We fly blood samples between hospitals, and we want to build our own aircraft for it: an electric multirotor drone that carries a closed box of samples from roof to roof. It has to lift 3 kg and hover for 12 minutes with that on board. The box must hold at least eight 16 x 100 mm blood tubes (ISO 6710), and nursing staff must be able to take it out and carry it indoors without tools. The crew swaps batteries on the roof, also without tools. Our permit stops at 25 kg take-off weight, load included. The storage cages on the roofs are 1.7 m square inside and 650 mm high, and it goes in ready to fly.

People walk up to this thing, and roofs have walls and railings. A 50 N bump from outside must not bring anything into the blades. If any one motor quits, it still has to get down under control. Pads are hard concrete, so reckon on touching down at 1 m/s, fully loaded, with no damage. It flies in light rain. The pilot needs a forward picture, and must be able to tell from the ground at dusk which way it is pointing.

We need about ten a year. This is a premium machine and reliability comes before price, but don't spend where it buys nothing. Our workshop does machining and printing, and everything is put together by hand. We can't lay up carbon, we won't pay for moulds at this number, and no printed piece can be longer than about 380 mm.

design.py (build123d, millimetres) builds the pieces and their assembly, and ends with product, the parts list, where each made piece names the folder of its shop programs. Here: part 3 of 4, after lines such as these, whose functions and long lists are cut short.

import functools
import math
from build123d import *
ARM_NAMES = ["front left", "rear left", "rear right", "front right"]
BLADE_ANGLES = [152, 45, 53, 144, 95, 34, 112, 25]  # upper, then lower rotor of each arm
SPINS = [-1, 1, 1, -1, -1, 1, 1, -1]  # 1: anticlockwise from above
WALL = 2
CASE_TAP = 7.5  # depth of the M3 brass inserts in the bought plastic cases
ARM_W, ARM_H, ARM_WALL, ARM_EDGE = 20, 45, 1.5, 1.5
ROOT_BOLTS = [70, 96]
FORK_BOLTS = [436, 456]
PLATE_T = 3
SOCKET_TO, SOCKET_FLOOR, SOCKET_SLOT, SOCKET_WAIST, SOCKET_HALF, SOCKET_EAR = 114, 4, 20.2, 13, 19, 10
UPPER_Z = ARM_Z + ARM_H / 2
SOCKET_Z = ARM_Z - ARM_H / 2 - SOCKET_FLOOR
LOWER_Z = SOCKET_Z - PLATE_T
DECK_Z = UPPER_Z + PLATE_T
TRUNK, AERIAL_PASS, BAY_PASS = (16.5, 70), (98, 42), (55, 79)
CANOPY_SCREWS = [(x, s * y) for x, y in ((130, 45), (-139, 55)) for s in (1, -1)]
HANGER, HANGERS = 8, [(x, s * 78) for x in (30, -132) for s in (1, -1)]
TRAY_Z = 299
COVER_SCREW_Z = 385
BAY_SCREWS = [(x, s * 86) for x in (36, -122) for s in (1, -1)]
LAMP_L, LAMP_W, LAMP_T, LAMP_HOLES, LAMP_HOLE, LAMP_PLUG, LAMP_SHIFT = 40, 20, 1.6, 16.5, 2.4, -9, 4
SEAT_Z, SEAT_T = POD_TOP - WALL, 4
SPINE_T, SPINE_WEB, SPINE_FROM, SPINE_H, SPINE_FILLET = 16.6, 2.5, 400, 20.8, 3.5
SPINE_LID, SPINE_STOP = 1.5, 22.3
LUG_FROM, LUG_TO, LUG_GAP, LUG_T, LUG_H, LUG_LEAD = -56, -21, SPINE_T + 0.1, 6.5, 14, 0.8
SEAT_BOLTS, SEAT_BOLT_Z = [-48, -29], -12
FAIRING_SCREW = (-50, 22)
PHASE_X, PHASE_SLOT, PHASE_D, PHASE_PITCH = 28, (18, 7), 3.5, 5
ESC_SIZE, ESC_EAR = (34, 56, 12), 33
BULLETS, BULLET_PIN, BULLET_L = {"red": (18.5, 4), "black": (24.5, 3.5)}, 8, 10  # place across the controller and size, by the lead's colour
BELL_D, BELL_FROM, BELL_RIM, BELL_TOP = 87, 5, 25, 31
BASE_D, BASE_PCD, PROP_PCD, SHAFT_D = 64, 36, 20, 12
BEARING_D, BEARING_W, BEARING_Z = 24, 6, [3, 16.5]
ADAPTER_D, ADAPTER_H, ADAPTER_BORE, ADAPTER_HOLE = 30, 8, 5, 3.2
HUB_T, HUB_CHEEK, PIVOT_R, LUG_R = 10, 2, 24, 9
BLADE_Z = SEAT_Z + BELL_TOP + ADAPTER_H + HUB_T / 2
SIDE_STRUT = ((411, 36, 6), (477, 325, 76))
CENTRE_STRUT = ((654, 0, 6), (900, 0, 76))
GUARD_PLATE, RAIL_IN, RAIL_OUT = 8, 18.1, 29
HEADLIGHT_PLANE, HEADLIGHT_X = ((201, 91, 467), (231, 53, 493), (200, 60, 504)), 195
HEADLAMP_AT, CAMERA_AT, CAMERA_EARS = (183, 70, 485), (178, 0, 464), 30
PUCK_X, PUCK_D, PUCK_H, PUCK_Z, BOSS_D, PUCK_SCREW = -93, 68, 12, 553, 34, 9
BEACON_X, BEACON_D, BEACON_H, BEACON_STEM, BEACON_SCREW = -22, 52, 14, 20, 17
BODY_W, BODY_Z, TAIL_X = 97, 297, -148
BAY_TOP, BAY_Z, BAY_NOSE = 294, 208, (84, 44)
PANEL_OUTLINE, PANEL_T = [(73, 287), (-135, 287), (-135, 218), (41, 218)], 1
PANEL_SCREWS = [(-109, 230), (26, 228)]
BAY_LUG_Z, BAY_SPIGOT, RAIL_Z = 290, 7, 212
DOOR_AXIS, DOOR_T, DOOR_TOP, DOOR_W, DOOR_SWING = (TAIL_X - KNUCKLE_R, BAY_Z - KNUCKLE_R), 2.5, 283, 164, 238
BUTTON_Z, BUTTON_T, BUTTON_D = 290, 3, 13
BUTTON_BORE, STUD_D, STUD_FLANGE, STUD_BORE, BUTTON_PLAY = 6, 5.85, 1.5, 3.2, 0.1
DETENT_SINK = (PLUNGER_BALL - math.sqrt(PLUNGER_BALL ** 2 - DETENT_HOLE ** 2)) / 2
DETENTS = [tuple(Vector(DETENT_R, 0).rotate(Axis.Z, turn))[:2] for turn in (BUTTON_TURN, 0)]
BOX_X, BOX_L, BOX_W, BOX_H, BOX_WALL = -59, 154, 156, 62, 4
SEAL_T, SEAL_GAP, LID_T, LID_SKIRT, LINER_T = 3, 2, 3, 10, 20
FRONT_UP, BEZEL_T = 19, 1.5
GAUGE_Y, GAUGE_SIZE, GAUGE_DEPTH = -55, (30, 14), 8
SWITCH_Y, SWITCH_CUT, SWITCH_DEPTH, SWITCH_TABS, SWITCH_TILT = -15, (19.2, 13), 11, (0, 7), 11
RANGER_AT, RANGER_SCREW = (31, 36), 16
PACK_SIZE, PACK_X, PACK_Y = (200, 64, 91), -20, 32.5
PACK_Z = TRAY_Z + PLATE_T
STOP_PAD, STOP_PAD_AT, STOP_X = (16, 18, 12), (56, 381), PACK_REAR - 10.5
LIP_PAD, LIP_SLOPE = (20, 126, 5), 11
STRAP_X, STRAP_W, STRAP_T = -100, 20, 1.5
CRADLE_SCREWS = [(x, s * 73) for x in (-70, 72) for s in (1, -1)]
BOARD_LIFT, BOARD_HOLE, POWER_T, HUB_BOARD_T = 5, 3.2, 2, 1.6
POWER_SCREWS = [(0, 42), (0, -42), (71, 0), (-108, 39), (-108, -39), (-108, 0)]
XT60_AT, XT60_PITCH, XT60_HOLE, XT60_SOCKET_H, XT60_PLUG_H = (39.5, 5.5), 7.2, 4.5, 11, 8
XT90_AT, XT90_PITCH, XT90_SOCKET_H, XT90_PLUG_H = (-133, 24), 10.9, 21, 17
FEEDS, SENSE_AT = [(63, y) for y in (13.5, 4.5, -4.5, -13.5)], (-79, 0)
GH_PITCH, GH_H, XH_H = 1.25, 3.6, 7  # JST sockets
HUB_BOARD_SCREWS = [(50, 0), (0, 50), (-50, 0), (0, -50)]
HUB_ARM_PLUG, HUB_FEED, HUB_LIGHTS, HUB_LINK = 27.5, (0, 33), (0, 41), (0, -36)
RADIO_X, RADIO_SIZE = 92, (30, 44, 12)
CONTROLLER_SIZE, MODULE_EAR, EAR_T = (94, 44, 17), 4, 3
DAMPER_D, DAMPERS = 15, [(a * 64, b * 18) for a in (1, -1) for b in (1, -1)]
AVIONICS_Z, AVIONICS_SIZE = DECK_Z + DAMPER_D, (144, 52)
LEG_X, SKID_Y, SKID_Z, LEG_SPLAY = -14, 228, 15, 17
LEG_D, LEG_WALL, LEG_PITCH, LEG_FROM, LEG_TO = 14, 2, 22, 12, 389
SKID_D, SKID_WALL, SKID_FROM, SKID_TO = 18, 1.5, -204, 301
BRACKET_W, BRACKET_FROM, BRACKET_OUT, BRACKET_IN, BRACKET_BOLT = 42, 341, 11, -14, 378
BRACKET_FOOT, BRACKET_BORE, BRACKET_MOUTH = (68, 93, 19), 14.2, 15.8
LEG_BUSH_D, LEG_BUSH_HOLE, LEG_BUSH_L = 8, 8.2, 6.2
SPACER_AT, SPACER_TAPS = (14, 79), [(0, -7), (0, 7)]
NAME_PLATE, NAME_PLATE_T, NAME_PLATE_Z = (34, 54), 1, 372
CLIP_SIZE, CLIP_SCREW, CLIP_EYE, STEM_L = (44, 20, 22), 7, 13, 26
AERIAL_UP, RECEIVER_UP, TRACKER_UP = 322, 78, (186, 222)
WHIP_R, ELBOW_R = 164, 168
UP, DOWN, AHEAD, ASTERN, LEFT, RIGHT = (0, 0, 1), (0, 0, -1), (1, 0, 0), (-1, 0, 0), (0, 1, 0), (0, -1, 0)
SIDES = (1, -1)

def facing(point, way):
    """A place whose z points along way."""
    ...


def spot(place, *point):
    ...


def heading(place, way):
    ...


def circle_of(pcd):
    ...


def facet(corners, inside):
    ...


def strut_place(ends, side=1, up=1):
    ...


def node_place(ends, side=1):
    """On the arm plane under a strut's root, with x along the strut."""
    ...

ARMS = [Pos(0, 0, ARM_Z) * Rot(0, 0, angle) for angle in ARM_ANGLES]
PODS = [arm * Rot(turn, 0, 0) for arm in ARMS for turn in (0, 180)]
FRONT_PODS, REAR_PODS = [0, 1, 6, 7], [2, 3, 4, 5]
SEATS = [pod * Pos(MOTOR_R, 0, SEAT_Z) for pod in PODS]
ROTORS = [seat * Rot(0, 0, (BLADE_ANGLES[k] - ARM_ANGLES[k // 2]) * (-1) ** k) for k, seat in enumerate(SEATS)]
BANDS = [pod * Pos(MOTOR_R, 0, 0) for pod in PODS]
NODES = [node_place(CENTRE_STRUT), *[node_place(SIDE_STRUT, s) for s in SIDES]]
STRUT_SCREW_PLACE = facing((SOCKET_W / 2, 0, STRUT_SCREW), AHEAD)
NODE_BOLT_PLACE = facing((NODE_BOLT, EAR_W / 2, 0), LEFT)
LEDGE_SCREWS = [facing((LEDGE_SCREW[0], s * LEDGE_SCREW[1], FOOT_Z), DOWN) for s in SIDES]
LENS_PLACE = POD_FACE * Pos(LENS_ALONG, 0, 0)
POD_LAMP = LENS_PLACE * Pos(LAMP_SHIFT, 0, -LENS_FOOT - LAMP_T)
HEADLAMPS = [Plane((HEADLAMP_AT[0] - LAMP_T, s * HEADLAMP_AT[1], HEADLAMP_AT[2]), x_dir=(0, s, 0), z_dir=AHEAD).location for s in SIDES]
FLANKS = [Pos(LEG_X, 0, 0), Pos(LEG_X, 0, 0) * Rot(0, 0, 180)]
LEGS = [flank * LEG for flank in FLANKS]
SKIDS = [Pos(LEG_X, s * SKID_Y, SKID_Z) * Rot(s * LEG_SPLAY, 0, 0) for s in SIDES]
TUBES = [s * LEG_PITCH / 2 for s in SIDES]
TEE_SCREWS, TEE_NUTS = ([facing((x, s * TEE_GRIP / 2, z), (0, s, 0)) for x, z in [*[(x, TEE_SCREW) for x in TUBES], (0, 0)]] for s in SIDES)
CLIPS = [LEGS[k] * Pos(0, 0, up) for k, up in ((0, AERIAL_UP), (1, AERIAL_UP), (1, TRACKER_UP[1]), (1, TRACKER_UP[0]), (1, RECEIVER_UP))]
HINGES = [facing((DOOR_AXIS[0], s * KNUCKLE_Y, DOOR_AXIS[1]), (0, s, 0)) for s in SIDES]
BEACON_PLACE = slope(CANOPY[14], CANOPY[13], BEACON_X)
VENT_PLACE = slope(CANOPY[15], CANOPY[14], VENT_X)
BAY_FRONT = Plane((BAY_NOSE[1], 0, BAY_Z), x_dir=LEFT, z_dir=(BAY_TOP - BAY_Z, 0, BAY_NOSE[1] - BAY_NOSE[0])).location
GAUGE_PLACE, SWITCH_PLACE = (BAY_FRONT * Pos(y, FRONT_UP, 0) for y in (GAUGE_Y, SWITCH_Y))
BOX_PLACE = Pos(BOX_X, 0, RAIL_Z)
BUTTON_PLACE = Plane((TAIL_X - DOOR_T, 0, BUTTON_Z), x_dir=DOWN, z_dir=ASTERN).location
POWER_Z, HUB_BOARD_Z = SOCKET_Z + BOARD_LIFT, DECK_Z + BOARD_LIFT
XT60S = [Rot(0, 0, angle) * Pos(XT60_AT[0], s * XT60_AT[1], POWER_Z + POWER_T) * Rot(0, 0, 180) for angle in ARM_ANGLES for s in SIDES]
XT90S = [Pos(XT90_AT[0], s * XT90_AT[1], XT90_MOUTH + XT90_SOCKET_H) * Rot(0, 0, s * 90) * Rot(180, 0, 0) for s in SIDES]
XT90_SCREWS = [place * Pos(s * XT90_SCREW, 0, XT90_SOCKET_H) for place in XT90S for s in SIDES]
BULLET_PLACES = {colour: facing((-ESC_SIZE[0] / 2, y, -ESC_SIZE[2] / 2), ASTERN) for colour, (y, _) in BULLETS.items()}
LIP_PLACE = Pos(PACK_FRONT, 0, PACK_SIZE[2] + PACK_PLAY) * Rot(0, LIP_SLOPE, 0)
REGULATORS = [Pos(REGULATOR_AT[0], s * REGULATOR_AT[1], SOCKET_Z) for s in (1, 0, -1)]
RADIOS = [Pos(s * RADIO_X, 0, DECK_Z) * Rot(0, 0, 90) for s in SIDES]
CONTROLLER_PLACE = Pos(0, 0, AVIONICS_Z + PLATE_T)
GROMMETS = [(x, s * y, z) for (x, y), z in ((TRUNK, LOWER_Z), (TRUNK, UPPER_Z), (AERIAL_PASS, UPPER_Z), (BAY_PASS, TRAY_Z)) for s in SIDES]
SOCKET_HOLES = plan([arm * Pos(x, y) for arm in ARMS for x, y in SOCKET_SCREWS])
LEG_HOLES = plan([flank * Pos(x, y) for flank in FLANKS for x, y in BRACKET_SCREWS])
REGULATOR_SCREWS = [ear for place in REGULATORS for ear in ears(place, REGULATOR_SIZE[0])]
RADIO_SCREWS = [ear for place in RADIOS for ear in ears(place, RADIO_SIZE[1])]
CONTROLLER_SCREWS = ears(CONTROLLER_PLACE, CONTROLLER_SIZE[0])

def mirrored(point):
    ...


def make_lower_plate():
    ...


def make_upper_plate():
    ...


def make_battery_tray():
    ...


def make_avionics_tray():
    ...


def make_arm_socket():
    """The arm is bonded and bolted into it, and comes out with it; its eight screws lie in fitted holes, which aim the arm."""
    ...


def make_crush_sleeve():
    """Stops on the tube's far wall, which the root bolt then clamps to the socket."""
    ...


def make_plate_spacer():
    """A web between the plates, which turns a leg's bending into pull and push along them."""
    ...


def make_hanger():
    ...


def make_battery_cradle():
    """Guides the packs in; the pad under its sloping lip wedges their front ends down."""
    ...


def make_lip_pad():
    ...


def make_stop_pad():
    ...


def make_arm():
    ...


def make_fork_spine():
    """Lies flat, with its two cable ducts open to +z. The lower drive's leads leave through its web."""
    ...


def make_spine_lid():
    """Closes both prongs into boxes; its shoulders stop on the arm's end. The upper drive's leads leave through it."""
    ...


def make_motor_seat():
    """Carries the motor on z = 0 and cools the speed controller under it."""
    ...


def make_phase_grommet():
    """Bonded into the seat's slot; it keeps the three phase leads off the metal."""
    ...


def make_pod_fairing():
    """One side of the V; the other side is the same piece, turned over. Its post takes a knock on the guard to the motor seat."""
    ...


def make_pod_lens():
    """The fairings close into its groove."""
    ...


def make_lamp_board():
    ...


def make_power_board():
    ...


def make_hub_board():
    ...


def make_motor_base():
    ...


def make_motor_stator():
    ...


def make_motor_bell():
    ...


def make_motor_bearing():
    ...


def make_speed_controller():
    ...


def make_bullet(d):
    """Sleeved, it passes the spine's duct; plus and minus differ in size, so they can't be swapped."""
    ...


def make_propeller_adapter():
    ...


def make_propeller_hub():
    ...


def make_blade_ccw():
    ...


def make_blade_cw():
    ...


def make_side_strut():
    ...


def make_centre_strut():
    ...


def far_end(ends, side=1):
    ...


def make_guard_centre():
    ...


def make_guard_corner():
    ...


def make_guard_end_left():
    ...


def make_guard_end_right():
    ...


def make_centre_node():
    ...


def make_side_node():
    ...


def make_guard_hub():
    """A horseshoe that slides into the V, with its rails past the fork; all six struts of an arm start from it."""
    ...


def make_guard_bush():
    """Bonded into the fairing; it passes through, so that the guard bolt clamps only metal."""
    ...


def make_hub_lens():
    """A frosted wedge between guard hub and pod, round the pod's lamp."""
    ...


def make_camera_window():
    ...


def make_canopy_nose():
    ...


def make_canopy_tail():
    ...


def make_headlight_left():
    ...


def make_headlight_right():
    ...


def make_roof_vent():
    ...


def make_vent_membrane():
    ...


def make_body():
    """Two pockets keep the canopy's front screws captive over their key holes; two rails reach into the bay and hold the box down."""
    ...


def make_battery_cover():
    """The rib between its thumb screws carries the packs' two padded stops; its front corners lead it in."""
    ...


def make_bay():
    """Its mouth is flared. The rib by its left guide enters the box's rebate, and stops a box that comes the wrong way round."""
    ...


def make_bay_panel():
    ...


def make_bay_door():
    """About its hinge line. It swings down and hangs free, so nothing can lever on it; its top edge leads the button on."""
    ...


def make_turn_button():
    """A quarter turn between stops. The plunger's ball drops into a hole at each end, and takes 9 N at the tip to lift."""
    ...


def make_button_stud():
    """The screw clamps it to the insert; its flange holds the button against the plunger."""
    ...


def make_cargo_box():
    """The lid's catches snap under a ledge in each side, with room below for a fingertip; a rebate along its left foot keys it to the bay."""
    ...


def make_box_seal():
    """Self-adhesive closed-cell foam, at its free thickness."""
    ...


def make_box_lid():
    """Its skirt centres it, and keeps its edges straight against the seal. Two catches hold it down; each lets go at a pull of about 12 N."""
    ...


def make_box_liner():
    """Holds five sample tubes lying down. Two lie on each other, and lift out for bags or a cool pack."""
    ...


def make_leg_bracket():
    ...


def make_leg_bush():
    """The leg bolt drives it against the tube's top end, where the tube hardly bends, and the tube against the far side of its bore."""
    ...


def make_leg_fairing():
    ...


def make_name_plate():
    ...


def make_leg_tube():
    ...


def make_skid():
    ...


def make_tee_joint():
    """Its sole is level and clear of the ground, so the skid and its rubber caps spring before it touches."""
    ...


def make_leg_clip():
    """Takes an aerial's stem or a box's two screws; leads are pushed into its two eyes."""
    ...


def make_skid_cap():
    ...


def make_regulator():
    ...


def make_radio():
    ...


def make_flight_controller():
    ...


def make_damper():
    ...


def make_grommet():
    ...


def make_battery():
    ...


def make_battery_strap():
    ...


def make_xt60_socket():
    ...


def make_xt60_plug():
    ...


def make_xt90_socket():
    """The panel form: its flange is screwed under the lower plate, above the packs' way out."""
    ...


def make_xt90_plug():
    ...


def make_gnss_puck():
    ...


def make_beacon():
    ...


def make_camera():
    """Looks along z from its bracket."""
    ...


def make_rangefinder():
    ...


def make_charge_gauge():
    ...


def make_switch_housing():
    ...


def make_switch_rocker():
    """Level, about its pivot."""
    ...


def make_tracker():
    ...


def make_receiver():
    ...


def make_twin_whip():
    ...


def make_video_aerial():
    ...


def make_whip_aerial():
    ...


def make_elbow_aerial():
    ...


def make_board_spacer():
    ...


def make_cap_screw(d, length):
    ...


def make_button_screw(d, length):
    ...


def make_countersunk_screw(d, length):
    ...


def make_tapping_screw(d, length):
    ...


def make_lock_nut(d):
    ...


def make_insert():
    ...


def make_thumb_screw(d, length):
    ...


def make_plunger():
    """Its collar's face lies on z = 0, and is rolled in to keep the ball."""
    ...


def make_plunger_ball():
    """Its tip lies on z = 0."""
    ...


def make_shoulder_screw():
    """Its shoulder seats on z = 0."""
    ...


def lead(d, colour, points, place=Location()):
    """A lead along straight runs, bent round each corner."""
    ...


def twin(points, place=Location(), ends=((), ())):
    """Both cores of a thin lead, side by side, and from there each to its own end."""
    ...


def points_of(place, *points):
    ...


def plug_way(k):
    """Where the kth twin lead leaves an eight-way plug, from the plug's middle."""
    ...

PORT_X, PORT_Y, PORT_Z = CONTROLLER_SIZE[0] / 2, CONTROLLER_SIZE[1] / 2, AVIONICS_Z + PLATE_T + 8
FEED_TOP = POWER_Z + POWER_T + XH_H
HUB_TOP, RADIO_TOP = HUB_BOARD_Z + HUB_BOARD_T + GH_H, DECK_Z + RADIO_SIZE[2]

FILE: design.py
def canopy_leads():
    x, y = [HUB_LIGHTS[0] + plug_way(k) for k in range(4)], HUB_LIGHTS[1]
    lamps = [points_of(lamp, (LAMP_PLUG, 0, -30), (LAMP_PLUG, 0, -GH_H)) for lamp in HEADLAMPS]
    beacon = spot(BEACON_PLACE, 0, 0, -6)
    return [*twin([(x[0], y, HUB_TOP), (x[0], y, 494), (90, y, 494), *lamps[0]]),
            *twin([(x[1], y, HUB_TOP), (x[1], y, 499), (70, y, 499), *lamps[1]]),
            *twin([(x[2], y, HUB_TOP), (x[2], y, 518), (beacon.X, 0, 518), tuple(beacon)]),
            lead(2, "red", [(x[3], y, HUB_TOP), (x[3], y, 480), (-62, y, 480), (-RADIO_X, 12, 484), (-RADIO_X, 12, RADIO_TOP)]),
            lead(3.5, "grey", [(*HUB_LINK, HUB_TOP), (*HUB_LINK, PORT_Z), (HUB_LINK[0], -PORT_Y, PORT_Z)]),
            lead(3, "black", [(PUCK_X, 0, PUCK_Z), (PUCK_X, 0, 510), (-64, 0, PORT_Z + 4), (-PORT_X, 0, PORT_Z + 4)]),
            lead(2, "grey", [(PORT_X, 10, PORT_Z), (RADIO_X, 10, PORT_Z), (RADIO_X, 10, RADIO_TOP)]),
            lead(2, "yellow", [(CAMERA_AT[0] - WALL, 0, CAMERA_AT[2]), (160, 0, CAMERA_AT[2]), (120, 0, 508), (60, -32, 508), (-60, -32, 508), (-RADIO_X, -12, 488), (-RADIO_X, -12, RADIO_TOP)])]


def lane(centre, side, k):
    """The kth of six ways through a grommet."""
    shift = Vector(2.6, 0).rotate(Axis.Z, 60 * k)
    return centre[0] + shift.X, side * (centre[1] + shift.Y)


def down_trunk(side, k, start, low):
    return [*start, (*lane(TRUNK, side, k), start[-1][2]), (*lane(TRUNK, side, k), low)]


def from_port(side, x, z=PORT_Z):
    return [(x, side * PORT_Y, z), (x, side * 48, z)]


def leg_leads():
    """Out through the body behind each leg bracket, and down the legs."""
    leads, port = [], DECK_Z + RADIO_SIZE[2] / 2
    for s, leg, x in zip(SIDES, LEGS, (RADIO_X - 9, 9 - RADIO_X)):
        start = [(x, s * RADIO_SIZE[1] / 2, port), (x, s * 34, port), (0.8 * x, s * 52, 468)]
        stem = points_of(leg, (0, -24, 342), (0, -24, AERIAL_UP), (0, CLIP_SIZE[1] / 2 - STEM_L, AERIAL_UP))
        leads.append(lead(2, "black", [*down_trunk(s, 3, start, 382), (LEG_X, s * 82, 368), *stem]))
    for k, port_x, x, top in ((1, 22, -11, TRACKER_UP[1] + 22), (2, 6, 11, RECEIVER_UP + 27)):
        down = points_of(LEGS[1], (0.4 * x, -22, 345), (x, -CLIP_EYE, 324), (x, -CLIP_EYE, top + 62), (1.9 * x, -10, top + 48), (1.9 * x, 10, top + 30), (x, 19, top + 12), (x, 19, top))
        leads.append(lead(2, "black", [*down_trunk(-1, k, from_port(-1, port_x, PORT_Z + 4), 370 + 8 * k), (LEG_X - 0.4 * x, -86, 358 + 6 * k), *down]))
    return leads


def down_to_bay(side, k, start):
    x, y = lane(BAY_PASS, side, k)
    return [*down_trunk(side, k, start, 384), (x, y - side * 3, 350), (x, y, 320), (x, y, 280)]


def bay_leads():
    """Down beside the packs: pack voltage from the power board to the gauge, and from the flight controller a pair to the arming switch and four cores to the rangefinder."""
    gauge = [points_of(GAUGE_PLACE, (x, 14, -GAUGE_DEPTH - 9), (x, 3, -GAUGE_DEPTH - 7), (x, 3, -GAUGE_DEPTH)) for x in (-6, 6)]
    tabs = [points_of(SWITCH_PLACE, (x, 24, -SWITCH_DEPTH - 3), (x, 2.4, -SWITCH_DEPTH - 3)) for x in SWITCH_TABS]
    return [*twin(down_to_bay(-1, 5, [(*FEEDS[3], FEED_TOP), (*FEEDS[3], 436), (8, -8, 436), (8, -45, 436)]), ends=gauge),
            *twin(down_to_bay(-1, 0, from_port(-1, 34)), ends=tabs),
            *[lead(1.1, colour, [*points_of(Pos(0.6 * a, 0.6 * b, 0.3 * (a + 2 * b)), *down_to_bay(1, 0, from_port(1, 26)), (*RANGER_AT, 245)), (RANGER_AT[0] + 0.6 * a, RANGER_AT[1] + 0.6 * b, BAY_Z + WALL + 13)])
              for colour, a, b in (("red", 1, 1), ("black", 1, -1), ("white", -1, 1), ("green", -1, -1))]]


def aerial_leads():
    """From the aerials under the front arms, up through the upper plate."""
    leads, under = [], -ARM_H / 2 - 1.6
    for n, r, s, end in ((3, WHIP_R - 10, -1, [(PORT_X + 24, -12, PORT_Z + 4), (PORT_X, -12, PORT_Z + 4)]), (0, ELBOW_R - 9, 1, [(RADIO_X + 10, 17, 482), (RADIO_X + 10, 17, RADIO_TOP)])):
        x, y = lane(AERIAL_PASS, s, 0)
        leads.append(lead(2, "black", [*points_of(ARMS[n], (r, 0, under), (130, 0, under), (119, -s * 22, under)), (x, y, 420), (x, y, PORT_Z), *end]))
    return leads


def copies(name, first=1, count=1):
    return [f"{name}-{first + k}" for k in range(count)]


def share(name, k, count):
    """The copies that belong to the kth of several like groups."""
    return copies(name, k * count + 1, count)


def put(names, way=None, travel=60, place=Location()):
    step = {"put": [names] if isinstance(names, str) else names}
    return step | {"from": [round(v, 5) for v in heading(place, way).normalized()], "travel": travel} if way else step


def put_along(name, moves, place=Location()):
    return {"put": [name], "path": [[round(v, 3) for v in heading(place, move)] for move in moves]}


def group(name, steps, way, travel, place=Location()):
    return [{"group": name, "steps": steps}, put("@" + name, way, travel, place)]


def thread(d, start, end, male=False):
    return {"male": male, "d": d, "pitch": {3: 0.5, 4: 0.7}[d], "from": list(start), "to": list(end)}


def female(d, points, z_from, z_to):
    return [thread(d, (x, y, z_from), (x, y, z_to)) for x, y, *_ in points]


def blades(k):
    """The two blades of rotor k."""
    return share("Blade CCW" if SPINS[k] > 0 else "Blade CW", SPINS[:k].count(SPINS[k]), 2)


def pod_lamp(k):
    return f"Red lamp board-{FRONT_PODS.index(k) + 1}" if k in FRONT_PODS else f"Green lamp board-{REAR_PODS.index(k) + 1}"


def rotor_name(k):
    return f"{ARM_NAMES[k // 2]} {'lower' if k % 2 else 'upper'} rotor"


def drive_steps(k):
    n, seat = k + 1, SEATS[k]
    return [put([f"Motor base-{n}", f"Motor stator-{n}", f"Motor bell-{n}", *share("Motor bearing", k, 2)]),
            put(f"Motor seat-{n}", DOWN, 30, seat), put(share("Motor screw", k, 4), DOWN, 30, seat), put(f"Phase grommet-{n}", DOWN, 10, seat),
            put(f"Speed controller-{n}", DOWN, 30, seat), put(share("Controller screw", k, 2), DOWN, 30, seat)]


def arm_steps(k):
    arm, n = ARMS[k], k + 1
    fork = [put(f"Fork spine-{n}"), put(f"Spine lid-{n}", LEFT, 20, arm)]
    for j in (2 * k, 2 * k + 1):
        fork += [*group(f"drive {j + 1}", drive_steps(j), UP, 40, SEATS[j]), put(share("Seat bolt", j, 2), RIGHT, 50, SEATS[j])]
    steps = [put(f"Arm-{n}"), put(share("Crush sleeve", k, 2), LEFT, 30, arm), put(f"Arm socket-{n}", DOWN, 60),
             put(share("Root bolt", k, 2), LEFT, 40, ROOT_SIDES[k]), put(share("Root nut", k, 2), RIGHT, 12, ROOT_SIDES[k]), *group(f"fork {n}", fork, AHEAD, 80, arm)]
    steps += [put([f"Plus bullet-{j + 1}", f"Minus bullet-{j + 1}"], ASTERN, 12, arm) for j in (2 * k, 2 * k + 1)]
    steps += [put(f"Pod fairing-{2 * k + 1}", LEFT, 70, arm)]
    for j in (2 * k, 2 * k + 1):
        steps += group(f"pod lamp {j + 1}", [put(f"Pod lens-{j + 1}"), put(pod_lamp(j), DOWN, 10, PODS[j] * LENS_PLACE),
                                             put(share("Lamp screw", j, 2), DOWN, 20, PODS[j] * LENS_PLACE)], RIGHT, 80, arm)
    bushes = share("Guard bush", k, 4)
    steps += [put(f"Pod fairing-{2 * k + 2}", RIGHT, 70, arm), put(bushes[:2], LEFT, 15, arm), put(bushes[2:], RIGHT, 15, arm)]
    return steps + [put(share("Fairing screw", j, 2), UP, 40, PODS[j]) for j in (2 * k, 2 * k + 1)]


def strut_screws(k):
    """The places of an arm's twelve strut screws: six in its nodes, then three in each band."""
    roots = [ARMS[k] * node * node_place(ends).inverse() * strut_place(ends, 1, up) for node, ends in zip(NODES, (CENTRE_STRUT, SIDE_STRUT, SIDE_STRUT)) for up in SIDES]
    tips = [pod * far_end(ends, s) for pod in PODS[2 * k:2 * k + 2] for ends, s in ((CENTRE_STRUT, 1), (SIDE_STRUT, 1), (SIDE_STRUT, -1))]
    return [place * STRUT_SCREW_PLACE for place in [*roots, *tips]]


def guard_steps(k):
    steps = [put(f"Guard hub-{k + 1}")]
    for name, bolt, node in zip([f"Centre node-{k + 1}", *share("Side node", k, 2)], share("Node bolt", k, 3), NODES):
        steps += [put(name, AHEAD, 30, ARMS[k] * node), put(bolt, LEFT, 35, ARMS[k] * node)]
    for j in (2 * k, 2 * k + 1):
        pod, n = PODS[j], j + 1
        for strut_copy, panel, place in ((f"Centre strut-{n}", "Guard centre", strut_place(CENTRE_STRUT)), (f"Side strut-{2 * j + 1}", "Guard end left", strut_place(SIDE_STRUT)),
                                         (f"Side strut-{2 * j + 2}", "Guard end right", strut_place(SIDE_STRUT, -1))):
            steps += [put(strut_copy, UP, 30, pod * place), put(f"{panel}-{n}", UP, 30, pod * place)]
    steps += [put(name, UP, 20, place) for name, place in zip(share("Strut screw", k, 12), strut_screws(k))]
    for j in (2 * k, 2 * k + 1):
        steps += [put(name, (1, s, 0), 40, PODS[j]) for name, s in zip(share("Guard corner", j, 2), SIDES)]
        steps += [put(share("Ledge screw", j, 4), DOWN, 15, PODS[j]), put(f"Hub lens-{j + 1}", UP, 30, PODS[j])]
    return steps


def leg_steps(k):
    leg, clips = LEGS[k], ["Leg clip-1"] if k == 0 else copies("Leg clip", 2, 4)
    steps = [put(share("Leg tube", k, 2)), *[put(clip, DOWN, 340, leg) for clip in clips], put(f"Tee joint-{k + 1}", DOWN, 50, leg),
             put(f"Skid-{k + 1}", AHEAD, 260), put(share("Tee screw", k, 3), LEFT, 40, leg), put(share("Tee nut", k, 3), RIGHT, 15, leg),
             put(f"Front cap-{k + 1}", AHEAD, 40), put(f"Rear cap-{k + 1}", ASTERN, 40)]
    return [*group(f"leg {k + 1}", steps, DOWN, 70, leg), put(f"Leg fairing-{k + 1}", LEFT, 50, FLANKS[k]), put(share("Leg bush", k, 2), LEFT, 20, leg),
            put(f"Name plate-{k + 1}", LEFT, 20, leg), put(share("Leg bolt", k, 2), LEFT, 50, leg)]


def canopy_steps():
    corner = [facet([(x, s * y, z) for x, y, z in HEADLIGHT_PLANE], (0, 0, 400)).z_dir for s in SIDES]
    return [put("Canopy nose-1"), put("Camera window-1", (1, 0, -0.5), 30),
            *[put(name, tuple(way + Vector(0.3, 0, 0)), 40) for name, way in zip(("Headlight left-1", "Headlight right-1"), corner)],
            put(copies("White lamp board", 1, 2), ASTERN, 280), put(copies("Lamp screw", 17, 4), ASTERN, 280),
            put("Camera-1", ASTERN, 330), put(copies("Camera screw", 1, 2), ASTERN, 280),
            put("Beacon-1", UP, 20, BEACON_PLACE), put(copies("Beacon screw", 1, 2), DOWN, 150, BEACON_PLACE), put("Canopy tail-1", ASTERN, 30),
            *group("vent", [put("Roof vent-1"), put("Vent membrane-1", DOWN, 10, VENT_PLACE)], UP, 20, VENT_PLACE),
            put("GNSS puck-1", UP, 20), put(copies("Puck screw", 1, 2), DOWN, 160), put(copies("Insert", 1, 4), DOWN, 20)]


def bay_steps():
    steps = [put("Bay-1"), put("Insert-5", ASTERN, 20), put(["Detent plunger-1", "Detent ball-1"], ASTERN, 20)]
    for k, s in enumerate(SIDES):
        steps += [put_along(f"Bay panel-{k + 1}", [(0, -s * 4, 0), (0, 0, 2), (0, -s * 15, 0), (3, 0, 90)]), put(share("Panel screw", k, 2), (0, s, 0), 20),
                  *[put_along(nut, [(0, -s * 28, 0), (0, 0, 90)]) for nut in share("Panel nut", k, 2)]]
    return [*steps, put("Rangefinder-1", UP, 100), put(copies("Rangefinder screw", 1, 2), DOWN, 20),
            put("Charge gauge-1", UP, 30, BAY_FRONT), put(["Arming switch-1", "Switch rocker-1"], UP, 30, BAY_FRONT)]


def propeller_steps(k):
    return [put(f"Propeller adapter-{k + 1}", UP, 20, SEATS[k]), put([f"Propeller hub-{k + 1}", *blades(k)], UP, 20, SEATS[k]), put(share("Propeller screw", k, 4), UP, 40, SEATS[k])]


def assembly_order():
    order = [put("Lower plate-1"), put(copies("Grommet", 1, 2), UP, 15), put(copies("XT90 socket", 1, 2), DOWN, 30), put(copies("Socket screw", 1, 4), DOWN, 20)]
    for k in range(4):
        order += [*group(f"arm {k + 1}", arm_steps(k), UP, 70), put(share("Plate screw", k, 4), DOWN, 30)]
    power = [put("Power board-1"), put(copies("XT60 socket", 1, 8), UP, 20)]
    order += [put(copies("Hanger", 1, 4), DOWN, 20), put(copies("Plate screw", 41, 4), UP), put(copies("Board spacer", 1, 6), UP),
              *group("power board", power, UP, 70), put(copies("Board screw", 1, 6), UP), put(copies("XT60 plug", 1, 8), UP),
              put(copies("Regulator", 1, 3), UP), put(copies("Module screw", 1, 6), UP),
              put(copies("Plate spacer", 1, 4), UP), put(copies("Leg bracket", 1, 2), DOWN), put(copies("Bracket bolt", 1, 8), DOWN)]
    order += group("upper plate", [put("Upper plate-1"), put(copies("Grommet", 3, 4), UP, 15), put(copies("Damper", 1, 4), UP, 20), put(copies("Damper screw", 1, 4), DOWN, 20)], UP, 40)
    order += [put(copies("Plate screw", 17, 24), UP), put(copies("Board spacer", 7, 4), UP), put("Hub board-1", UP), put(copies("Board screw", 7, 4), UP),
              put("Telemetry modem-1", UP), put("Video transmitter-1", UP), put(copies("Module screw", 7, 4), UP),
              put("Avionics tray-1", UP), put(copies("Damper screw", 5, 4), UP), put("Flight controller-1", UP), put(copies("Module screw", 11, 2), UP),
              put("Whip aerial-1", DOWN, 20), put("Elbow aerial-1", DOWN, 20)]
    # Once the aircraft is built, the canopy's rear screws lie behind the battery cover, and its front screws over the body's key holes.
    order += [*group("canopy", canopy_steps(), UP, 130), put(copies("Canopy screw", 1, 4), DOWN, 120)]
    order += group("battery tray", [put("Battery tray-1"), put(copies("Grommet", 7, 2), UP, 15), put("Battery cradle-1", UP, 20), put(copies("Cradle screw", 1, 4), UP, 110),
                                    put("Lip pad-1", DOWN, 10, LIP_PLACE)], DOWN, 120)
    order += [put(copies("Plate screw", 45, 4), DOWN, 30), put("Body-1", DOWN, 130), *group("bay", bay_steps(), DOWN, 40), put(copies("Bay screw", 1, 4), DOWN, 110)]
    order += [*leg_steps(0), *leg_steps(1)]
    for k, (leg, aerial, case) in enumerate(zip(LEGS, ("Twin whip-1", "Video aerial-1"), ("Tracker-1", "Receiver-1"))):
        order += [put(aerial, LEFT, 40, leg), put(f"Aerial nut-{k + 1}", RIGHT, 10, leg), put(case, LEFT, 30, LEGS[1]), put(share("Clip screw", k, 2), RIGHT, 30, LEGS[1])]
    for k, arm in enumerate(ARMS):
        order += [*propeller_steps(2 * k), *propeller_steps(2 * k + 1),
                  *group(f"guards {k + 1}", guard_steps(k), AHEAD, 480, arm), put(share("Guard bolt", k, 2), LEFT, 70, arm), put(share("Guard nut", k, 2), RIGHT, 15, arm)]
    door = [put("Bay door-1"), put("Insert-6", LEFT, 15), put("Insert-7", RIGHT, 15)]
    box = [put("Cargo box-1"), put("Box liner-1", UP, 80), put("Box liner-2", UP, 60), put("Box seal-1", UP, 20), put("Box lid-1", UP, 35)]
    cover = [put("Battery cover-1"), put(copies("Stop pad", 1, 2), AHEAD, 20)]
    return [*order, put("Battery-1", ASTERN, 240), put("Battery-2", ASTERN, 240), {"put": ["Battery strap-1"], "in_place": "wound"},
            *[put_along(name, [(0, 0, -15), (-40, 0, 0)]) for name in copies("XT90 plug", 1, 2)], *group("battery cover", cover, ASTERN, 120), put(copies("Cover screw", 1, 2), ASTERN, 30),
            *group("cargo box", box, ASTERN, 190), *group("door", door, ASTERN, 30), put("Hinge screw-1", LEFT, 30), put("Hinge screw-2", RIGHT, 30),
            put("Turn button-1", ASTERN, 20), put("Button stud-1", ASTERN, 20), put("Button screw-1", ASTERN, 20)]


def glued():
    pairs = [(f"Crush sleeve-{j + 1}", f"Arm-{j // 2 + 1}") for j in range(8)] + [(f"Spine lid-{n}", f"Fork spine-{n}") for n in range(1, 5)]
    pairs += [(f"{name}-{n}", f"Arm-{n}") for name in ("Arm socket", "Fork spine", "Spine lid") for n in range(1, 5)]
    pairs += [(f"Guard bush-{j + 1}", f"Pod fairing-{j // 2 + 1}") for j in range(16)]
    pairs += [(node, f"Guard hub-{k + 1}") for k in range(4) for node in (f"Centre node-{k + 1}", *share("Side node", k, 2))]
    for j in range(8):
        n, k = j + 1, j // 2
        pairs += [(f"Phase grommet-{n}", f"Motor seat-{n}"), (f"Pod lens-{n}", f"Pod fairing-{2 * k + 1}"), (f"Hub lens-{n}", f"Guard hub-{k + 1}"),
                  (f"Centre strut-{n}", f"Centre node-{k + 1}"), *zip(share("Side strut", j, 2), share("Side node", k, 2)[::(-1) ** j])]
        pairs += [(corner, f"{panel}-{n}") for corner, end in zip(share("Guard corner", j, 2), ("Guard end left", "Guard end right")) for panel in ("Guard centre", end)]
    pairs += [(f"{name}-1", "Canopy nose-1") for name in ("Canopy tail", "Camera window", "Headlight left", "Headlight right")]
    pairs += [(f"Leg clip-{n}", f"Leg tube-{t}") for n in range(1, 6) for t in ((1, 2) if n == 1 else (3, 4))]
    pairs += [(f"Leg tube-{t}", f"Tee joint-{(t + 1) // 2}") for t in range(1, 5)] + [(f"Skid-{n}", f"Tee joint-{n}") for n in (1, 2)]
    return pairs + [("Roof vent-1", "Canopy tail-1"), ("Vent membrane-1", "Roof vent-1"), ("Whip aerial-1", "Arm-4"), ("Elbow aerial-1", "Arm-1"),
                    ("Box seal-1", "Cargo box-1"), ("Lip pad-1", "Battery cradle-1"), *[(pad, "Battery cover-1") for pad in copies("Stop pad", 1, 2)]]


def pressed():
    # The knurled inserts are melted in, and each plug is held by its sprung contacts
    hosts = [*["Canopy nose-1"] * 2, *["Canopy tail-1"] * 2, "Bay-1", *["Bay door-1"] * 2]
    return [*[(f"Insert-{n}", host) for n, host in enumerate(hosts, 1)], ("Detent plunger-1", "Bay-1"),
            *[(f"{cap}-{n}", f"Skid-{n}") for cap in ("Front cap", "Rear cap") for n in (1, 2)],
            *[(f"{pole} bullet-{n}", f"Speed controller-{n}") for pole in ("Plus", "Minus") for n in range(1, 9)],
            *[(f"{kind} plug-{n}", f"{kind} socket-{n}") for kind, count in (("XT60", 8), ("XT90", 2)) for n in range(1, count + 1)]]


def made(folder, material, finish, **more):
    return {"folder": folder, "material": material, "finish": finish, **more}


def bought(name, finish, grams, material="plastic", **more):
    return {"bought": name, "finish": finish, "grams": grams, "material": material, **more}


ALLOY, HARD_ALLOY, TUBE_ALLOY = "aluminium 6061-T6", "aluminium 7075-T6", "aluminium 6063-T6"
STAINLESS, NYLON, RUBBER = "stainless steel 304", "PA12", "rubber EPDM"
YELLOW, BLACK, ANODISED, FROSTED = "#e9cf1c paint", "#1c1c1f plastic", "black anodised", "#d5d8e2 plastic"
MOTOR = "brushless outrunner motor 8108, 170 KV, 36N40P, 44.4 V 2000 W, shaft 12"
PROPELLER = "folding propeller 22.4 x 8 inch, carbon-filled polymer"
SWITCH = "snap-in rocker switch 21 x 15, 1-pole, sealed IP65, gold contacts 0.4 VA"
PLUNGER = "press-in ball plunger 6 x 7 with collar, stainless, 6 to 12 N"
STEM_THREAD = [thread(4, (0, -STEM_L, 0), (0, 10 - STEM_L, 0), male=True)]
CASE_THREADS = [thread(3, (0, 0, s * CLIP_SCREW), (0, CASE_TAP, s * CLIP_SCREW)) for s in SIDES]
ROOT_SIDES = [arm * Rot(180 * (k // 2), 0, 0) for k, arm in enumerate(ARMS)]  # bolt heads face the flanks in front and the tail behind, where a key reaches them

if __name__ == "__main__":
    socket, arm_tube, sleeve, spine, seat = make_arm_socket(), make_arm(), make_crush_sleeve(), make_fork_spine(), make_motor_seat()
    spine_lid, phase_grommet, stop_pad, liner, thumb_screw = make_spine_lid(), make_phase_grommet(), make_stop_pad(), make_box_liner(), make_thumb_screw(3, 20)
    plus_bullet, minus_bullet = (make_bullet(d) for _, d in BULLETS.values())
    fairing, pod_lens, lamp_board = make_pod_fairing(), make_pod_lens(), make_lamp_board()
    motor_base, stator, bell, bearing, esc = make_motor_base(), make_motor_stator(), make_motor_bell(), make_motor_bearing(), make_speed_controller()
    adapter, propeller_hub, blade_ccw, blade_cw = make_propeller_adapter(), make_propeller_hub(), make_blade_ccw(), make_blade_cw()
    guard_hub, hub_lens, side_strut, centre_strut = make_guard_hub(), make_hub_lens(), make_side_strut(), make_centre_strut()
    guard_centre, guard_corner, guard_left, guard_right = make_guard_centre(), make_guard_corner(), make_guard_end_left(), make_guard_end_right()
    hanger, plate_spacer, board_spacer, damper = make_hanger(), make_plate_spacer(), make_board_spacer(), make_damper()
    centre_node, side_node, guard_bush, leg_bush = make_centre_node(), make_side_node(), make_guard_bush(), make_leg_bush()
    bracket, leg_fairing, name_plate, leg_tube, skid = make_leg_bracket(), make_leg_fairing(), make_name_plate(), make_leg_tube(), make_skid()
    tee, clip, cap, panel, battery, regulator, radio = make_tee_joint(), make_leg_clip(), make_skid_cap(), make_bay_panel(), make_battery(), make_regulator(), make_radio()
    xt60_socket, xt60_plug, xt90_socket, xt90_plug = make_xt60_socket(), make_xt60_plug(), make_xt90_socket(), make_xt90_plug()
    grommet, insert, hinge_screw, nut_m3, nut_m4 = make_grommet(), make_insert(), make_shoulder_screw(), make_lock_nut(3), make_lock_nut(4)
    cap_screw, button_screw, sunk_screw, tapping_screw = map(functools.cache, (make_cap_screw, make_button_screw, make_countersunk_screw, make_tapping_screw))
    blade_places = [[Pos(spot(SEATS[k], 0, 0, BLADE_Z - SEAT_Z)) * Rot(0, 0, BLADE_ANGLES[k] + turn) for turn in (0, 180)] for k in range(8)]
    lamps = [*[pod * POD_LAMP for pod in PODS], *HEADLAMPS]
    clip_face, panel_y, detent = CLIP_SIZE[1] / 2, BODY_W - WALL, BUTTON_PLACE * Pos(*DETENTS[0])
    name_face = LEG_D / 2 + LEG_BUSH_L + NAME_PLATE_T
    assembly = Compound(children=[
        Pos(0, 0, LOWER_Z) * make_lower_plate(),  # Lower plate-1
        Pos(0, 0, UPPER_Z) * make_upper_plate(),  # Upper plate-1
        *[arm * socket for arm in ARMS],  # Arm socket
        *[facing((x, y, LOWER_Z), DOWN) * button_screw(4, 10) for x, y in SOCKET_HOLES],  # Plate screw
        *[Pos(x, y, DECK_Z) * button_screw(4, 10) for x, y in [*SOCKET_HOLES, *LEG_HOLES]],  # Plate screw
        *[facing((x, y, z), way) * button_screw(4, 10) for z, way in ((SOCKET_Z, UP), (TRAY_Z, DOWN)) for x, y in HANGERS],  # Plate screw
        *[flank * Pos(s * SPACER_AT[0], SPACER_AT[1], SOCKET_Z) * plate_spacer for flank in FLANKS for s in SIDES],  # Plate spacer
        *[Pos(point) * grommet for point in GROMMETS],  # Grommet
        *[arm * arm_tube for arm in ARMS],  # Arm
        *[arm * facing((x, ARM_WALL - ARM_W / 2, 0), LEFT) * sleeve for arm in ARMS for x in ROOT_BOLTS],  # Crush sleeve
        *[side * facing((x, SOCKET_WAIST, 0), LEFT) * cap_screw(4, 35) for side in ROOT_SIDES for x in ROOT_BOLTS],  # Root bolt
        *[side * facing((x, -SOCKET_WAIST, 0), RIGHT) * nut_m4 for side in ROOT_SIDES for x in ROOT_BOLTS],  # Root nut
        *[arm * Pos(0, -SPINE_T / 2, 0) * Rot(-90, 0, 0) * spine for arm in ARMS],  # Fork spine
        *[arm * Pos(0, SPINE_T / 2 - SPINE_LID, 0) * Rot(-90, 0, 0) * spine_lid for arm in ARMS],  # Spine lid
        *[place * seat for place in SEATS],  # Motor seat
        *[place * facing((x, -LUG_GAP / 2 - LUG_T, SEAT_BOLT_Z), RIGHT) * button_screw(4, 30) for place in SEATS for x in SEAT_BOLTS],  # Seat bolt
        *[place * Pos(PHASE_X, 0, -SEAT_T) * phase_grommet for place in SEATS],  # Phase grommet
        *[place * motor_base for place in SEATS],  # Motor base
        *[place * stator for place in SEATS],  # Motor stator
        *[place * Pos(0, 0, z) * bearing for place in SEATS for z in BEARING_Z],  # Motor bearing
        *[place * bell for place in ROTORS],  # Motor bell
        *[place * facing((p.X, p.Y, -SEAT_T), DOWN) * sunk_screw(4, 10) for place in SEATS for p in circle_of(BASE_PCD)],  # Motor screw
        *[place * Pos(0, 0, -SEAT_T) * esc for place in SEATS],  # Speed controller
        *[place * Pos(0, 0, -SEAT_T) * BULLET_PLACES["red"] * plus_bullet for place in SEATS],  # Plus bullet
        *[place * Pos(0, 0, -SEAT_T) * BULLET_PLACES["black"] * minus_bullet for place in SEATS],  # Minus bullet
        *[place * facing((0, s * ESC_EAR, -SEAT_T - 2.5), DOWN) * cap_screw(3, 6) for place in SEATS for s in SIDES],  # Controller screw
        *[place * Pos(0, 0, BELL_TOP) * adapter for place in ROTORS],  # Propeller adapter

        *[place * Pos(0, 0, BLADE_Z - SEAT_Z) * propeller_hub for place in ROTORS],  # Propeller hub
        *[place * blade_ccw for pair, spin in zip(blade_places, SPINS) if spin > 0 for place in pair],  # Blade CCW
        *[place * blade_cw for pair, spin in zip(blade_places, SPINS) if spin < 0 for place in pair],  # Blade CW
        *[place * Pos(p.X, p.Y, BELL_TOP + ADAPTER_H + HUB_T) * button_screw(3, 25) for place in ROTORS for p in circle_of(PROP_PCD)],  # Propeller screw
        *[pod * fairing for pod in PODS],  # Pod fairing
        *[place * Pos(x, y, WALL) * button_screw(3, 6) for place in SEATS for x, y in mirrored(FAIRING_SCREW)],  # Fairing screw
        *[pod * LENS_PLACE * pod_lens for pod in PODS],  # Pod lens
        *[lamps[j] * lamp_board for j in FRONT_PODS],  # Red lamp board
        *[lamps[j] * lamp_board for j in REAR_PODS],  # Green lamp board
        *[place * lamp_board for place in HEADLAMPS],  # White lamp board
        *[place * facing((s * LAMP_HOLES, 0, 0), DOWN) * tapping_screw(2.2, 6.5) for place in lamps for s in SIDES],  # Lamp screw
        *[arm * guard_hub for arm in ARMS],  # Guard hub
        *[arm * NODES[0] * centre_node for arm in ARMS],  # Centre node
        *[arm * node * side_node for arm in ARMS for node in NODES[1:]],  # Side node
        *[pod * hub_lens for pod in PODS],  # Hub lens
        *[pod * strut_place(CENTRE_STRUT) * centre_strut for pod in PODS],  # Centre strut
        *[pod * strut_place(SIDE_STRUT, s) * side_strut for pod in PODS for s in SIDES],  # Side strut
        *[band * guard_centre for band in BANDS],  # Guard centre
        *[band * Rot(0, 0, s * 45) * guard_corner for band in BANDS for s in SIDES],  # Guard corner
        *[band * guard_left for band in BANDS],  # Guard end left
        *[band * guard_right for band in BANDS],  # Guard end right
        *[arm * node * NODE_BOLT_PLACE * button_screw(3, 30) for arm in ARMS for node in NODES],  # Node bolt
        *[place * tapping_screw(2.9, 16) for k in range(4) for place in strut_screws(k)],  # Strut screw
        *[band * Rot(0, 0, s * 45) * place * tapping_screw(2.9, 9.5) for band in BANDS for s in SIDES for place in LEDGE_SCREWS],  # Ledge screw
        *[arm * facing((x, s * ARM_W / 2, 0), (0, s, 0)) * guard_bush for arm in ARMS for s in SIDES for x in FORK_BOLTS],  # Guard bush
        *[arm * facing((x, RAIL_OUT, 0), LEFT) * cap_screw(4, 65) for arm in ARMS for x in FORK_BOLTS],  # Guard bolt
        *[arm * facing((x, -RAIL_OUT, 0), RIGHT) * nut_m4 for arm in ARMS for x in FORK_BOLTS],  # Guard nut
        Pos(0, 0, POWER_Z) * make_power_board(),  # Power board-1
        Pos(0, 0, HUB_BOARD_Z) * make_hub_board(),  # Hub board-1
        *[Pos(x, y, z) * board_spacer for points, z in ((POWER_SCREWS, SOCKET_Z), (HUB_BOARD_SCREWS, DECK_Z)) for x, y in points],  # Board spacer
        *[Pos(x, y, z) * cap_screw(3, 10) for points, z in ((POWER_SCREWS, POWER_Z + POWER_T), (HUB_BOARD_SCREWS, HUB_BOARD_Z + HUB_BOARD_T)) for x, y in points],  # Board screw
        *[place * xt60_socket for place in XT60S],  # XT60 socket
        *[place * Pos(0, 0, XT60_SOCKET_H) * xt60_plug for place in XT60S],  # XT60 plug
        *[place * xt90_socket for place in XT90S],  # XT90 socket
        *[place * Pos(0, 0, XT90_SOCKET_H) * xt90_plug for place in XT90S],  # XT90 plug
        *[place * button_screw(3, 6) for place in XT90_SCREWS],  # Socket screw
        *[place * regulator for place in REGULATORS],  # Regulator
        RADIOS[0] * radio,  # Telemetry modem-1
        RADIOS[1] * radio,  # Video transmitter-1
        *[Pos(x, y, DECK_Z) * damper for x, y in DAMPERS],  # Damper
        *[facing((x, y, z), way) * button_screw(3, 6) for z, way in ((UPPER_Z, DOWN), (AVIONICS_Z + PLATE_T, UP)) for x, y in DAMPERS],  # Damper screw
        Pos(0, 0, AVIONICS_Z) * make_avionics_tray(),  # Avionics tray-1
        CONTROLLER_PLACE * make_flight_controller(),  # Flight controller-1
        *[place * cap_screw(3, 6) for place in [*REGULATOR_SCREWS, *RADIO_SCREWS, *CONTROLLER_SCREWS]],  # Module screw
        make_canopy_nose(),  # Canopy nose-1
        make_canopy_tail(),  # Canopy tail-1
        make_camera_window(),  # Camera window-1
        make_headlight_left(),  # Headlight left-1
        make_headlight_right(),  # Headlight right-1
        VENT_PLACE * make_roof_vent(),  # Roof vent-1
        VENT_PLACE * Pos(0, 0, -WALL) * make_vent_membrane(),  # Vent membrane-1
        BEACON_PLACE * make_beacon(),  # Beacon-1
        *[BEACON_PLACE * facing((0, s * BEACON_SCREW, -WALL), DOWN) * button_screw(3, 8) for s in SIDES],  # Beacon screw
        Pos(PUCK_X, 0, PUCK_Z) * make_gnss_puck(),  # GNSS puck-1
        *[facing((PUCK_X, s * PUCK_SCREW, PUCK_Z - 3), DOWN) * button_screw(3, 8) for s in SIDES],  # Puck screw
        Plane(CAMERA_AT, x_dir=LEFT, z_dir=AHEAD).location * make_camera(),  # Camera-1
        *[facing((CAMERA_AT[0] - WALL, s * CAMERA_EARS, CAMERA_AT[2]), ASTERN) * tapping_screw(2.9, 9.5) for s in SIDES],  # Camera screw
        *[facing((x, y, SOCKET_Z), DOWN) * insert for x, y in CANOPY_SCREWS],  # Insert
        BUTTON_PLACE * insert,  # Insert-5
        *[hinge * insert for hinge in HINGES],  # Insert
        *[facing((x, y, LOWER_Z), DOWN) * button_screw(3, 8) for x, y in CANOPY_SCREWS],  # Canopy screw
        *[Pos(x, y, PACK_Z) * hanger for x, y in HANGERS],  # Hanger
        Pos(0, 0, TRAY_Z) * make_battery_tray(),  # Battery tray-1
        Pos(0, 0, PACK_Z) * make_battery_cradle(),  # Battery cradle-1
        Pos(0, 0, PACK_Z) * LIP_PLACE * Pos(-LIP_PAD[0] / 2 - 1, 0, -LIP_PAD[2]) * make_lip_pad(),  # Lip pad-1
        *[Pos(x, y, PACK_Z + EAR_T) * cap_screw(3, 6) for x, y in CRADLE_SCREWS],  # Cradle screw
        *[Pos(PACK_X, s * PACK_Y, PACK_Z) * battery for s in SIDES],  # Battery
        Pos(STRAP_X, 0, TRAY_Z) * make_battery_strap(),  # Battery strap-1
        make_body(),  # Body-1
        make_battery_cover(),  # Battery cover-1
        *[Plane((STOP_X, s * STOP_PAD_AT[0], STOP_PAD_AT[1]), x_dir=LEFT, z_dir=AHEAD).location * stop_pad for s in SIDES],  # Stop pad
        *[facing((TAIL_X, y, COVER_SCREW_Z), ASTERN) * thumb_screw for _, y in HANGERS[2:]],  # Cover screw
        make_bay(),  # Bay-1
        *[facing((x, y, BAY_LUG_Z), DOWN) * button_screw(3, 12) for x, y in BAY_SCREWS],  # Bay screw
        *[Pos(0, y, 0) * Rot(90, 0, 0) * panel for y in (panel_y, PANEL_T - panel_y)],  # Bay panel
        *[facing((x, s * BODY_W, z), (0, s, 0)) * button_screw(3, 8) for s in SIDES for x, z in PANEL_SCREWS],  # Panel screw
        *[facing((x, s * (panel_y - PANEL_T), z), (0, -s, 0)) * nut_m3 for s in SIDES for x, z in PANEL_SCREWS],  # Panel nut
        GAUGE_PLACE * make_charge_gauge(),  # Charge gauge-1
        SWITCH_PLACE * make_switch_housing(),  # Arming switch-1
        SWITCH_PLACE * Pos(0, 0, BEZEL_T / 2) * Rot(0, -SWITCH_TILT, 0) * make_switch_rocker(),  # Switch rocker-1
        Pos(*RANGER_AT, BAY_Z + WALL) * make_rangefinder(),  # Rangefinder-1
        *[facing((RANGER_AT[0], RANGER_AT[1] + s * RANGER_SCREW, BAY_Z), DOWN) * button_screw(3, 8) for s in SIDES],  # Rangefinder screw
        Pos(DOOR_AXIS[0], 0, DOOR_AXIS[1]) * make_bay_door(),  # Bay door-1
        *[hinge * hinge_screw for hinge in HINGES],  # Hinge screw
        BUTTON_PLACE * make_turn_button(),  # Turn button-1
        detent * make_plunger(),  # Detent plunger-1
        detent * Pos(0, 0, DETENT_SINK) * make_plunger_ball(),  # Detent ball-1
        BUTTON_PLACE * make_button_stud(),  # Button stud-1
        BUTTON_PLACE * Pos(0, 0, BUTTON_T + BUTTON_PLAY + STUD_FLANGE) * button_screw(3, 10),  # Button screw-1
        BOX_PLACE * make_cargo_box(),  # Cargo box-1
        *[BOX_PLACE * Pos(0, 0, WALL + k * LINER_T) * liner for k in range(2)],  # Box liner
        BOX_PLACE * Pos(0, 0, BOX_H) * make_box_seal(),  # Box seal-1
        BOX_PLACE * Pos(0, 0, BOX_H + SEAL_GAP) * make_box_lid(),  # Box lid-1
        *[flank * bracket for flank in FLANKS],  # Leg bracket
        *[facing((x, y, LOWER_Z - BRACKET_FOOT[2]), DOWN) * cap_screw(4, 30) for x, y in LEG_HOLES],  # Bracket bolt
        *[flank * leg_fairing for flank in FLANKS],  # Leg fairing
        *[leg * facing((x, LEG_D / 2, BRACKET_BOLT), LEFT) * leg_bush for leg in LEGS for x in TUBES],  # Leg bush
        *[leg * Pos(0, name_face, NAME_PLATE_Z) * Rot(90, 0, 0) * name_plate for leg in LEGS],  # Name plate
        *[leg * facing((x, name_face, BRACKET_BOLT), LEFT) * button_screw(4, 30) for leg in LEGS for x in TUBES],  # Leg bolt
        *[leg * Pos(x, 0, 0) * leg_tube for leg in LEGS for x in TUBES],  # Leg tube
        *[leg * tee for leg in LEGS],  # Tee joint
        *[leg * place * button_screw(3, 30) for leg in LEGS for place in TEE_SCREWS],  # Tee screw
        *[leg * place * nut_m3 for leg in LEGS for place in TEE_NUTS],  # Tee nut
        *[place * skid for place in SKIDS],  # Skid
        *[place * facing((SKID_TO, 0, 0), AHEAD) * cap for place in SKIDS],  # Front cap
        *[place * facing((SKID_FROM, 0, 0), ASTERN) * cap for place in SKIDS],  # Rear cap
        *[place * clip for place in CLIPS],  # Leg clip
        CLIPS[0] * Pos(0, clip_face, 0) * make_twin_whip(),  # Twin whip-1
        CLIPS[1] * Pos(0, clip_face, 0) * make_video_aerial(),  # Video aerial-1
        *[place * facing((0, -clip_face, 0), RIGHT) * nut_m4 for place in CLIPS[:2]],  # Aerial nut
        CLIPS[2] * Pos(0, clip_face, 0) * make_tracker(),  # Tracker-1
        CLIPS[4] * Pos(0, clip_face, 0) * make_receiver(),  # Receiver-1
        *[place * facing((0, -clip_face, s * CLIP_SCREW), RIGHT) * button_screw(3, 25) for place in CLIPS[2::2] for s in SIDES],  # Clip screw
        ARMS[3] * Pos(WHIP_R, 0, -ARM_H / 2) * make_whip_aerial(),  # Whip aerial-1
        ARMS[0] * Pos(ELBOW_R, 0, -ARM_H / 2) * make_elbow_aerial(),  # Elbow aerial-1
    ])

    spin_up = [{"move": {rotor_name(k): SPINS[k] * turns * 360 for k in range(8)}, "seconds": seconds, "steady": True} for turns, seconds in ((1, 1), (9, 2.5))]
    product = {
        "name": "Hermes V8MT coaxial eight-rotor cargo drone",
        "yearly": 10,
        "pieces": {
            "Lower plate": made("lower_plate", HARD_ALLOY, ANODISED),
            "Upper plate": made("upper_plate", HARD_ALLOY, ANODISED),
            "Battery tray": made("battery_tray", ALLOY, ANODISED),
            "Avionics tray": made("avionics_tray", ALLOY, ANODISED),
            "Arm socket": made("arm_socket", ALLOY, "aluminium"),
            "Plate spacer": made("plate_spacer", ALLOY, "aluminium"),
            "Hanger": made("hanger", ALLOY, "aluminium"),
            "Arm": made("arm", ALLOY, ANODISED),
            "Crush sleeve": made("crush_sleeve", ALLOY, "aluminium"),
            "Fork spine": made("fork_spine", ALLOY, "aluminium"),
            "Spine lid": made("spine_lid", ALLOY, "aluminium"),
            "Motor seat": made("motor_seat", ALLOY, "aluminium"),
            "Phase grommet": made("phase_grommet", RUBBER, "black rubber"),
            "Propeller adapter": made("propeller_adapter", ALLOY, "aluminium"),
            "Pod fairing": made("pod_fairing", NYLON, "#2c2d31 plastic"),
            "Pod lens": made("pod_lens", NYLON, FROSTED),
            "Guard hub": made("guard_hub", ALLOY, ANODISED),
            "Guard bush": made("guard_bush", ALLOY, ANODISED),
            "Centre node": made("centre_node", NYLON, BLACK),
            "Side node": made("side_node", NYLON, BLACK),
            "Hub lens": made("hub_lens", "resin", "#aeb1c2 plastic"),
            "Centre strut": made("centre_strut", TUBE_ALLOY, ANODISED),
            "Side strut": made("side_strut", TUBE_ALLOY, ANODISED),
            "Guard centre": made("guard_centre", NYLON, BLACK),
            "Guard corner": made("guard_corner", NYLON, BLACK),
            "Guard end left": made("guard_end_left", NYLON, BLACK),
            "Guard end right": made("guard_end_right", NYLON, BLACK),
            "Canopy nose": made("canopy_nose", NYLON, YELLOW),
            "Canopy tail": made("canopy_tail", NYLON, YELLOW),
            "Camera window": made("camera_window", "acrylic", "clear"),
            "Headlight left": made("headlight_left", "resin", "#f7f1c4 plastic"),
            "Headlight right": made("headlight_right", "resin", "#f7f1c4 plastic"),
            "Roof vent": made("roof_vent", NYLON, "#55565a plastic"),
            "Body": made("body", NYLON, YELLOW),
            "Battery cover": made("battery_cover", NYLON, YELLOW),
            "Battery cradle": made("battery_cradle", NYLON, BLACK),
            "Lip pad": made("lip_pad", "foam", "black rubber"),
            "Stop pad": made("stop_pad", "foam", "black rubber"),
            "Bay": made("bay", NYLON, YELLOW),
            "Bay panel": made("bay_panel", ALLOY, ANODISED),
            "Bay door": made("bay_door", NYLON, "#77767a plastic"),
            "Turn button": made("turn_button", ALLOY, "black hard anodised"),
            "Button stud": made("button_stud", STAINLESS, "bright steel"),
            "Cargo box": made("cargo_box", NYLON, "#d8262c paint"),
            "Box lid": made("box_lid", NYLON, "#d8262c paint"),
            "Box seal": made("box_seal", "foam", "black rubber"),
            "Box liner": made("box_liner", "foam", "#8a8c90 plastic"),
            "Leg bracket": made("leg_bracket", ALLOY, ANODISED),
            "Leg bush": made("leg_bush", ALLOY, "aluminium"),
            "Leg fairing": made("leg_fairing", NYLON, YELLOW),
            "Name plate": made("name_plate", ALLOY, "aluminium"),
            "Leg tube": made("leg_tube", HARD_ALLOY, ANODISED),
            "Skid": made("skid", HARD_ALLOY, ANODISED),
            "Tee joint": made("tee_joint", NYLON, BLACK),
            "Leg clip": made("leg_clip", NYLON, BLACK),
            "Power board": made("power_board", "FR4", "green"),
            "Hub board": made("hub_board", "FR4", "green"),
            **{f"{colour} lamp board": made(f"{colour.lower()}_lamp_board", "FR4", "white") for colour in ("Red", "Green", "White")},
            "Motor base": bought(MOTOR, ANODISED, 44, "aluminium", threads=female(4, circle_of(BASE_PCD), 0, 8)),
            "Motor stator": bought(MOTOR, "copper", 122, "copper on silicon steel"),
            "Motor bearing": bought(MOTOR, "steel", 10, "stainless steel"),
            "Motor bell": bought(MOTOR, ANODISED, 89, "aluminium and steel", threads=female(3, circle_of(PROP_PCD), BELL_TOP, BELL_TOP - 8)),
            "Speed controller": bought("brushless speed controller 60 A, 12S, potted", "#24262b plastic", 62),
            "Plus bullet": bought("gold bullet plug 4 mm, 60 A, sleeved", "#b02020 plastic", 1.5),
            "Minus bullet": bought("gold bullet plug 3.5 mm, 50 A, sleeved", BLACK, 1.2),
            "Propeller hub": bought(PROPELLER, ANODISED, 26, "aluminium"),
            "Blade CCW": bought(PROPELLER, "#55585f plastic", 25),
            "Blade CW": bought(PROPELLER, "#55585f plastic", 25),
            "Battery": bought("lithium polymer pack 12S 44.4 V 11 Ah 25C, with 200 A 70 V fuse, protection board and thermistor", "#25272c plastic", 2600),
            "Battery strap": bought("hook-and-loop battery strap 20 x 550", "#b02020 plastic", 14, "fabric", flexible=True),
            "XT60 socket": bought("XT60 board socket, 60 A", "#e8b515 plastic", 4),
            "XT60 plug": bought("XT60 lead plug, 60 A", "#e8b515 plastic", 4),
            "XT90 socket": bought("XT90E panel socket, 90 A, 180 A for 10 s", "#e8b515 plastic", 12),
            "XT90 plug": bought("XT90-S anti-spark lead plug, 90 A, 180 A for 10 s", "#e8b515 plastic", 8),
            "Regulator": bought("step-down regulator, 60 V in, set to 12 V or 5 V, 5 A", "aluminium", 24, "aluminium"),
            "Telemetry modem": bought("telemetry modem 868 MHz and LTE, 5 V 5 W", "aluminium", 35, "aluminium"),
            "Video transmitter": bought("video transmitter 5.8 GHz, 12 V 4 W", ANODISED, 30, "aluminium"),
            "Flight controller": bought("flight controller with three inertial sensors, barometer, ADS-B receiver, two supply inputs and current-limited ports, 5 V 3 W", "#e0701c plastic", 78),
            "Damper": bought("silicone gel vibration mount 15 x 15 M3, 1 N/mm, two tapped holes", "black rubber", 5, "steel and silicone",
                             threads=[*female(3, [(0, 0)], 0, 4.5), *female(3, [(0, 0)], DAMPER_D, DAMPER_D - 4.5)]),
            "GNSS puck": bought("satellite receiver with compass, 68 mm, 5 V", BLACK, 49, threads=female(3, mirrored((0, PUCK_SCREW)), 0, CASE_TAP)),
            "Beacon": bought("LED anti-collision beacon, 12 V 2 W", "#ecebe6 plastic", 22, threads=female(3, mirrored((0, BEACON_SCREW)), 0, CASE_TAP)),
            "Camera": bought("flight camera with bracket, 12 V 1 W", BLACK, 26),
            "Rangefinder": bought("laser rangefinder 12 m, 5 V, serial", BLACK, 9, threads=female(3, mirrored((0, RANGER_SCREW)), 0, CASE_TAP)),
            "Charge gauge": bought("battery charge gauge, four bars, 12S, two wires", "#20243a plastic", 6),
            "Arming switch": bought(SWITCH, BLACK, 3),
            "Switch rocker": bought(SWITCH, BLACK, 1),
            "Tracker": bought("ADS-B and LTE tracking transmitter, 5 V 2 W", BLACK, 95, threads=CASE_THREADS),
            "Receiver": bought("command receiver 2.4 GHz, 5 V", "#2c2d31 plastic", 30, threads=CASE_THREADS),
